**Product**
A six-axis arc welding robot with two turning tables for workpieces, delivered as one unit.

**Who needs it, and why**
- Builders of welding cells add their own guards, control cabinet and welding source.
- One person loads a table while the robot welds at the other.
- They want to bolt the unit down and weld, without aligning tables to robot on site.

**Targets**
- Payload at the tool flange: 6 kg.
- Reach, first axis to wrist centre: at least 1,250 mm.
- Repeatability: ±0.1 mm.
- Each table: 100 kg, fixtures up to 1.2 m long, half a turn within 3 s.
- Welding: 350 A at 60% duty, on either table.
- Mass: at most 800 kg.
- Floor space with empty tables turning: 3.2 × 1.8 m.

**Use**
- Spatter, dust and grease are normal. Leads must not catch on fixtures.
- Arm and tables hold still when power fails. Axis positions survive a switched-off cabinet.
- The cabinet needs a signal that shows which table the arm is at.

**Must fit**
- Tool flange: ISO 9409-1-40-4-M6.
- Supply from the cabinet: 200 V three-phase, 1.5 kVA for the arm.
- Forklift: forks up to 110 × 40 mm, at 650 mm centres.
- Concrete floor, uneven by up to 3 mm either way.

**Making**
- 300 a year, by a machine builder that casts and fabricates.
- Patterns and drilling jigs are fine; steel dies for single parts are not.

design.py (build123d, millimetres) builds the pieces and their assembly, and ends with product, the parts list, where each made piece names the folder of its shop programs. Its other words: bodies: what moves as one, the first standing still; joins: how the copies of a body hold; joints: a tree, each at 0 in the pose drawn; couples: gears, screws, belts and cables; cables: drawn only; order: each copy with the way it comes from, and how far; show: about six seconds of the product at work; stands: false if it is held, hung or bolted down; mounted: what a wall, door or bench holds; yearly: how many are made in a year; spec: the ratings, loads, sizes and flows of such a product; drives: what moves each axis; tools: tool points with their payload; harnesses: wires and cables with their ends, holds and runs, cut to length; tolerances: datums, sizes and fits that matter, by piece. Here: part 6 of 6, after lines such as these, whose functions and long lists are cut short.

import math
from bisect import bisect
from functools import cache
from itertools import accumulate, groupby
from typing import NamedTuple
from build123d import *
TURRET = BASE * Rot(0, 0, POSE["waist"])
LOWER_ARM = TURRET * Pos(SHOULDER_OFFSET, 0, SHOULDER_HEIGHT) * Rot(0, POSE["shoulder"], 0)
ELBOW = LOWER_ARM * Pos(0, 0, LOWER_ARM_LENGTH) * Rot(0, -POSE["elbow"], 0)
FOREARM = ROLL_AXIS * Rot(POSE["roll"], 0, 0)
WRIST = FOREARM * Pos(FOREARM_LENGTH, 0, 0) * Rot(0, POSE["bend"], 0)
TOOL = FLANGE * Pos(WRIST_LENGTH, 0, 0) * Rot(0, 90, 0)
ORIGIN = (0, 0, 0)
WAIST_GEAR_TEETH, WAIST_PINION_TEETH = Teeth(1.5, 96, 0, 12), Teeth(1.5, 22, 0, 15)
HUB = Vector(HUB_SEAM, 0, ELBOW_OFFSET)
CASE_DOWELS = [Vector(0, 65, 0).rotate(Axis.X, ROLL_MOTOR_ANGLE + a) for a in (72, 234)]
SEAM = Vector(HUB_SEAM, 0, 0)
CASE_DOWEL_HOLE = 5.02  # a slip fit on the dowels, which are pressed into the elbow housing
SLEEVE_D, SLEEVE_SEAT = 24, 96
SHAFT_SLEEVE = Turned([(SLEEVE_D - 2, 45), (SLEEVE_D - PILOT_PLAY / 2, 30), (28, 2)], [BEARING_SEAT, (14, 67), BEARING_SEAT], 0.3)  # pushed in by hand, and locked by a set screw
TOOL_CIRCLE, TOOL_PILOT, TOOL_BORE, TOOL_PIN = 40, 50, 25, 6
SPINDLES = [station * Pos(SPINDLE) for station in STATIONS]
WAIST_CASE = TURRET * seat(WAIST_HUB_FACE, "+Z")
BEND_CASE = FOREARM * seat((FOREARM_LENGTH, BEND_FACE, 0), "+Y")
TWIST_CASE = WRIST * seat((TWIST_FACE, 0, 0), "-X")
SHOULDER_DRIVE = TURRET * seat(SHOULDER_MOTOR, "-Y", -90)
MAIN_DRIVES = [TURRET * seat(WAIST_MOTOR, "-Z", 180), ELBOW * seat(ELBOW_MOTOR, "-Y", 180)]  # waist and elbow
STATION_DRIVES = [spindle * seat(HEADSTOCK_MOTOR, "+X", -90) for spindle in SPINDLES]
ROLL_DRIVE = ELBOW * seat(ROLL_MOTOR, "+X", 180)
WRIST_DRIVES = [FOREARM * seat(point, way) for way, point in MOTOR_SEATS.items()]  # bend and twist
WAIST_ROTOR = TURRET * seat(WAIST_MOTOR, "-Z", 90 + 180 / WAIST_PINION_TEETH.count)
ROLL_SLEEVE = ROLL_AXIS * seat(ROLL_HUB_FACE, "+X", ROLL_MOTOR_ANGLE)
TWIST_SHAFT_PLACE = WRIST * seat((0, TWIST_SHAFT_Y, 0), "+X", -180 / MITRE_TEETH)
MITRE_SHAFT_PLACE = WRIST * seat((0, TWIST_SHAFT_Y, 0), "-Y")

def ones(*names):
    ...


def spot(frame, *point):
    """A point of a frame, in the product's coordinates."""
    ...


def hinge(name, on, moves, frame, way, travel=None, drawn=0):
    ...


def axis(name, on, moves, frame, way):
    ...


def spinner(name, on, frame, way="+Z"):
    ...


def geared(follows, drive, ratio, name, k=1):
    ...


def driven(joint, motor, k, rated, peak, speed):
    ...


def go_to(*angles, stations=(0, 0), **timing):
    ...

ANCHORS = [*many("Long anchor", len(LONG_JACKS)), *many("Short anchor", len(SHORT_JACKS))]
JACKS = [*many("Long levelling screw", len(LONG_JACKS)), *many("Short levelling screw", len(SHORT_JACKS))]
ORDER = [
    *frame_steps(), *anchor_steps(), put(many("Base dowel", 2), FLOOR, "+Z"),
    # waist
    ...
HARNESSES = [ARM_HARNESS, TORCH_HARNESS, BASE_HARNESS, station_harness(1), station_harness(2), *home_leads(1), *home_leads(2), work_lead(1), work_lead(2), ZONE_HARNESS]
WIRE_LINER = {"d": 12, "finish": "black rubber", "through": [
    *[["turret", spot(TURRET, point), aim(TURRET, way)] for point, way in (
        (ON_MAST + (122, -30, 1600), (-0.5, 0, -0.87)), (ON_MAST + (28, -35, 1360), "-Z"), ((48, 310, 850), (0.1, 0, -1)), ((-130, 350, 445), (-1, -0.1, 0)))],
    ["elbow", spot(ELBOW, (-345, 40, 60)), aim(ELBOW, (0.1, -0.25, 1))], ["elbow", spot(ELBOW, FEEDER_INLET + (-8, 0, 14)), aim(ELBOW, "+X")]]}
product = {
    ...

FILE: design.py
    "joints": [
        axis("waist", "frame", "turret", TURRET, "+Z"),
        axis("shoulder", "turret", "lower arm", LOWER_ARM, "+Y"),
        axis("elbow", "lower arm", "elbow", ELBOW, "-Y"),
        axis("roll", "elbow", "forearm", FOREARM, "+X"),
        axis("bend", "forearm", "wrist", WRIST, "+Y"),
        axis("twist", "wrist", "flange", TOOL, "+Z"),
        hinge("near station", "frame", "near beam", SPINDLES[0], "+X", (-180, 180)),
        hinge("far station", "frame", "far beam", SPINDLES[1], "+X", (-180, 180)),
        spinner("waist input", "turret", WAIST_CASE),
        spinner("waist rotor", "turret", WAIST_ROTOR, "-Z"),
        spinner("shoulder rotor", "turret", SHOULDER_DRIVE),
        spinner("elbow rotor", "elbow", MAIN_DRIVES[1]),
        spinner("roll input", "elbow", ROLL_SLEEVE),
        spinner("roll rotor", "elbow", ROLL_DRIVE),
        spinner("bend input", "forearm", BEND_CASE),
        spinner("bend rotor", "forearm", WRIST_DRIVES[0]),
        spinner("twist input", "wrist", TWIST_CASE, "-Z"),
        spinner("twist shaft", "wrist", TWIST_SHAFT_PLACE),
        spinner("mitre shaft", "wrist", MITRE_SHAFT_PLACE),
        spinner("twist rotor", "forearm", WRIST_DRIVES[1]),
        spinner("near rotor", "frame", STATION_DRIVES[0]),
        spinner("far rotor", "frame", STATION_DRIVES[1]),
    ],
    "couples": [
        geared("waist input", "waist", 36.57, "Waist"),
        {"follows": "waist rotor", "drive": "waist input", "ratio": -WAIST_GEAR_TEETH.count / WAIST_PINION_TEETH.count, "between": ones("Waist pinion", "Waist gear")},
        geared("shoulder rotor", "shoulder", -153, "Shoulder"),
        geared("elbow rotor", "elbow", -141, "Elbow"),
        geared("roll input", "roll", -50, "Roll"),
        {"follows": "roll rotor", "drive": "roll input", "between": ones("Roll motor pulley", "Roll input pulley"), "belt": "Roll belt-1"},
        geared("bend input", "bend", -80, "Bend"),
        {"follows": "bend rotor", "drive": "bend input", "between": ["Pulley-3", "Pulley-1"], "belt": "Bend belt-1"},
        geared("twist input", "twist", -50, "Twist"),
        {"follows": "twist shaft", "drive": "twist input", "ratio": -1, "between": ones("Twist pinion", "Twist gear")},
        {"follows": "mitre shaft", "drive": "twist shaft", "ratio": -1, "between": ["Mitre gear-2", "Mitre gear-1"]},
        {"follows": "twist rotor", "drive": "mitre shaft", "between": ["Pulley-4", "Pulley-2"], "belt": "Twist belt-1"},
        geared("near rotor", "near station", 164.07, "Station", 1),
        geared("far rotor", "far station", 164.07, "Station", 2),
    ],
    # Each rating is the lesser of the reducer's and of the motor's times the ratio, at 70 to 80% efficiency.
    "drives": [
        driven("waist", "Main", 1, 265, 660, 150),
        driven("shoulder", "Shoulder", 1, 412, 1030, 160),
        driven("elbow", "Main", 2, 167, 412, 170),
        driven("roll", "Roll", 1, 28, 80, 340),
        driven("bend", "Wrist", 1, 18, 43, 340),
        {**driven("twist", "Wrist", 2, 7, 23, 520), "with": "bend"},
        driven("near station", "Station", 1, 390, 1029, 100),
        driven("far station", "Station", 2, 390, 1029, 100),
    ],
    "tools": [{"on": "Tool flange-1", "at": spot(TOOL, ORIGIN), "payload_kg": 6}],
    # The controller and the welding source stand in cabinets of their own; the stop circuit there opens the drives' contactor and drops the brakes.
    # 200 V three-phase from six servo amplifiers: shoulder 9.3 A, waist and elbow 4.4 A, roll 1.6 A, bend and twist 0.9 A; Base leads, then Arm.
    # 24 V from the brake outputs, 0.5 A to each brake; Base leads, then Arm.
    # 5 V and a serial pair from each amplifier to its encoder, 0.15 A; Base leads, then Arm. 3.6 V from the battery board while that is off.
    # The amplifiers of waist, shoulder and elbow need safety-rated position monitoring, which tells the arm's side and stops it short of a table being loaded.
    # Two more amplifiers (6.4 A) with brake outputs: Station 1 and 2. Three 24 V inputs: Home lead 1 and 2, and Zone switch.
    # 24 V through the torch's collision switch, which stops the drives when it opens: Base leads, Arm, the feeder, then Torch.
    # Welding source: 350 A at 60% duty, gas, and 24 V 4.2 A for the feeder, with its encoder, valve and sense lead; down the mast in Arm, then Torch; back by Work lead 1 or 2.
    "cables": [WIRE_LINER],
    "harnesses": HARNESSES,
    "order": ORDER,
    "stands": False,  # it is levelled and bolted to the floor
    "mounted": ANCHORS + JACKS,
    "show": [
        go_to(41, 25, -35, 6, -110, -14, seconds=1),  # over the near station
        go_to(48, 50, -55, 12, -147, 3, seconds=0.5),
        go_to(66, 44, -67, 10, -154, 10, seconds=1, steady=True),  # the seam
        go_to(86, 44, -71, 5, -163, 15, seconds=1, steady=True),
        go_to(84, 2, -24, -4, -61, 6, seconds=0.7),
        go_to(-136, 2, -40, -40, -90, 180, stations=(45, 0), seconds=2.2),  # the near station tilts for unloading
        go_to(-155, 36, -57, -60, -157, -19, stations=(45, 15), seconds=0.7),
        go_to(-136, 2, -24, 0, -61, 0, seconds=0.7),
        go_to(0, 0, 0, 0, 0, 0, seconds=1.4),
    ],
    "tolerances": {
        **{name: {"features": [{"at": list(middle + p), "d": d, "size": fit, "position": 0.02} for p in CASE_DOWELS]}
           for name, middle, d, fit in (("Elbow housing", HUB - (4, 0, 0), 5, "H7"), ("Roll gear case", SEAM + (4, 0, 0), CASE_DOWEL_HOLE, "H8"))},
        "Shaft sleeve": {"features": [{"at": [SLEEVE_D / 2, 0, SHAFT_SLEEVE.length - 15], "size": "js6"}]},
        "together": [["Column foot", "Rail pad"], ["Post foot", "Tail pad"], ["Headstock housing", "Column cap"]],
    },
    "spec": {"grams": 695000, "volts": 200, "watts": 1500, "mates": [["Tool flange-1", f"PCD {TOOL_CIRCLE}"]],
             "loads": [{"on": copy, "newtons": newtons, "way": [0, 0, -1]} for copy, newtons in (("Tool flange-1", 60), ("Drop tube-1", 1000), ("Flat tube-1", 1000))]},
}
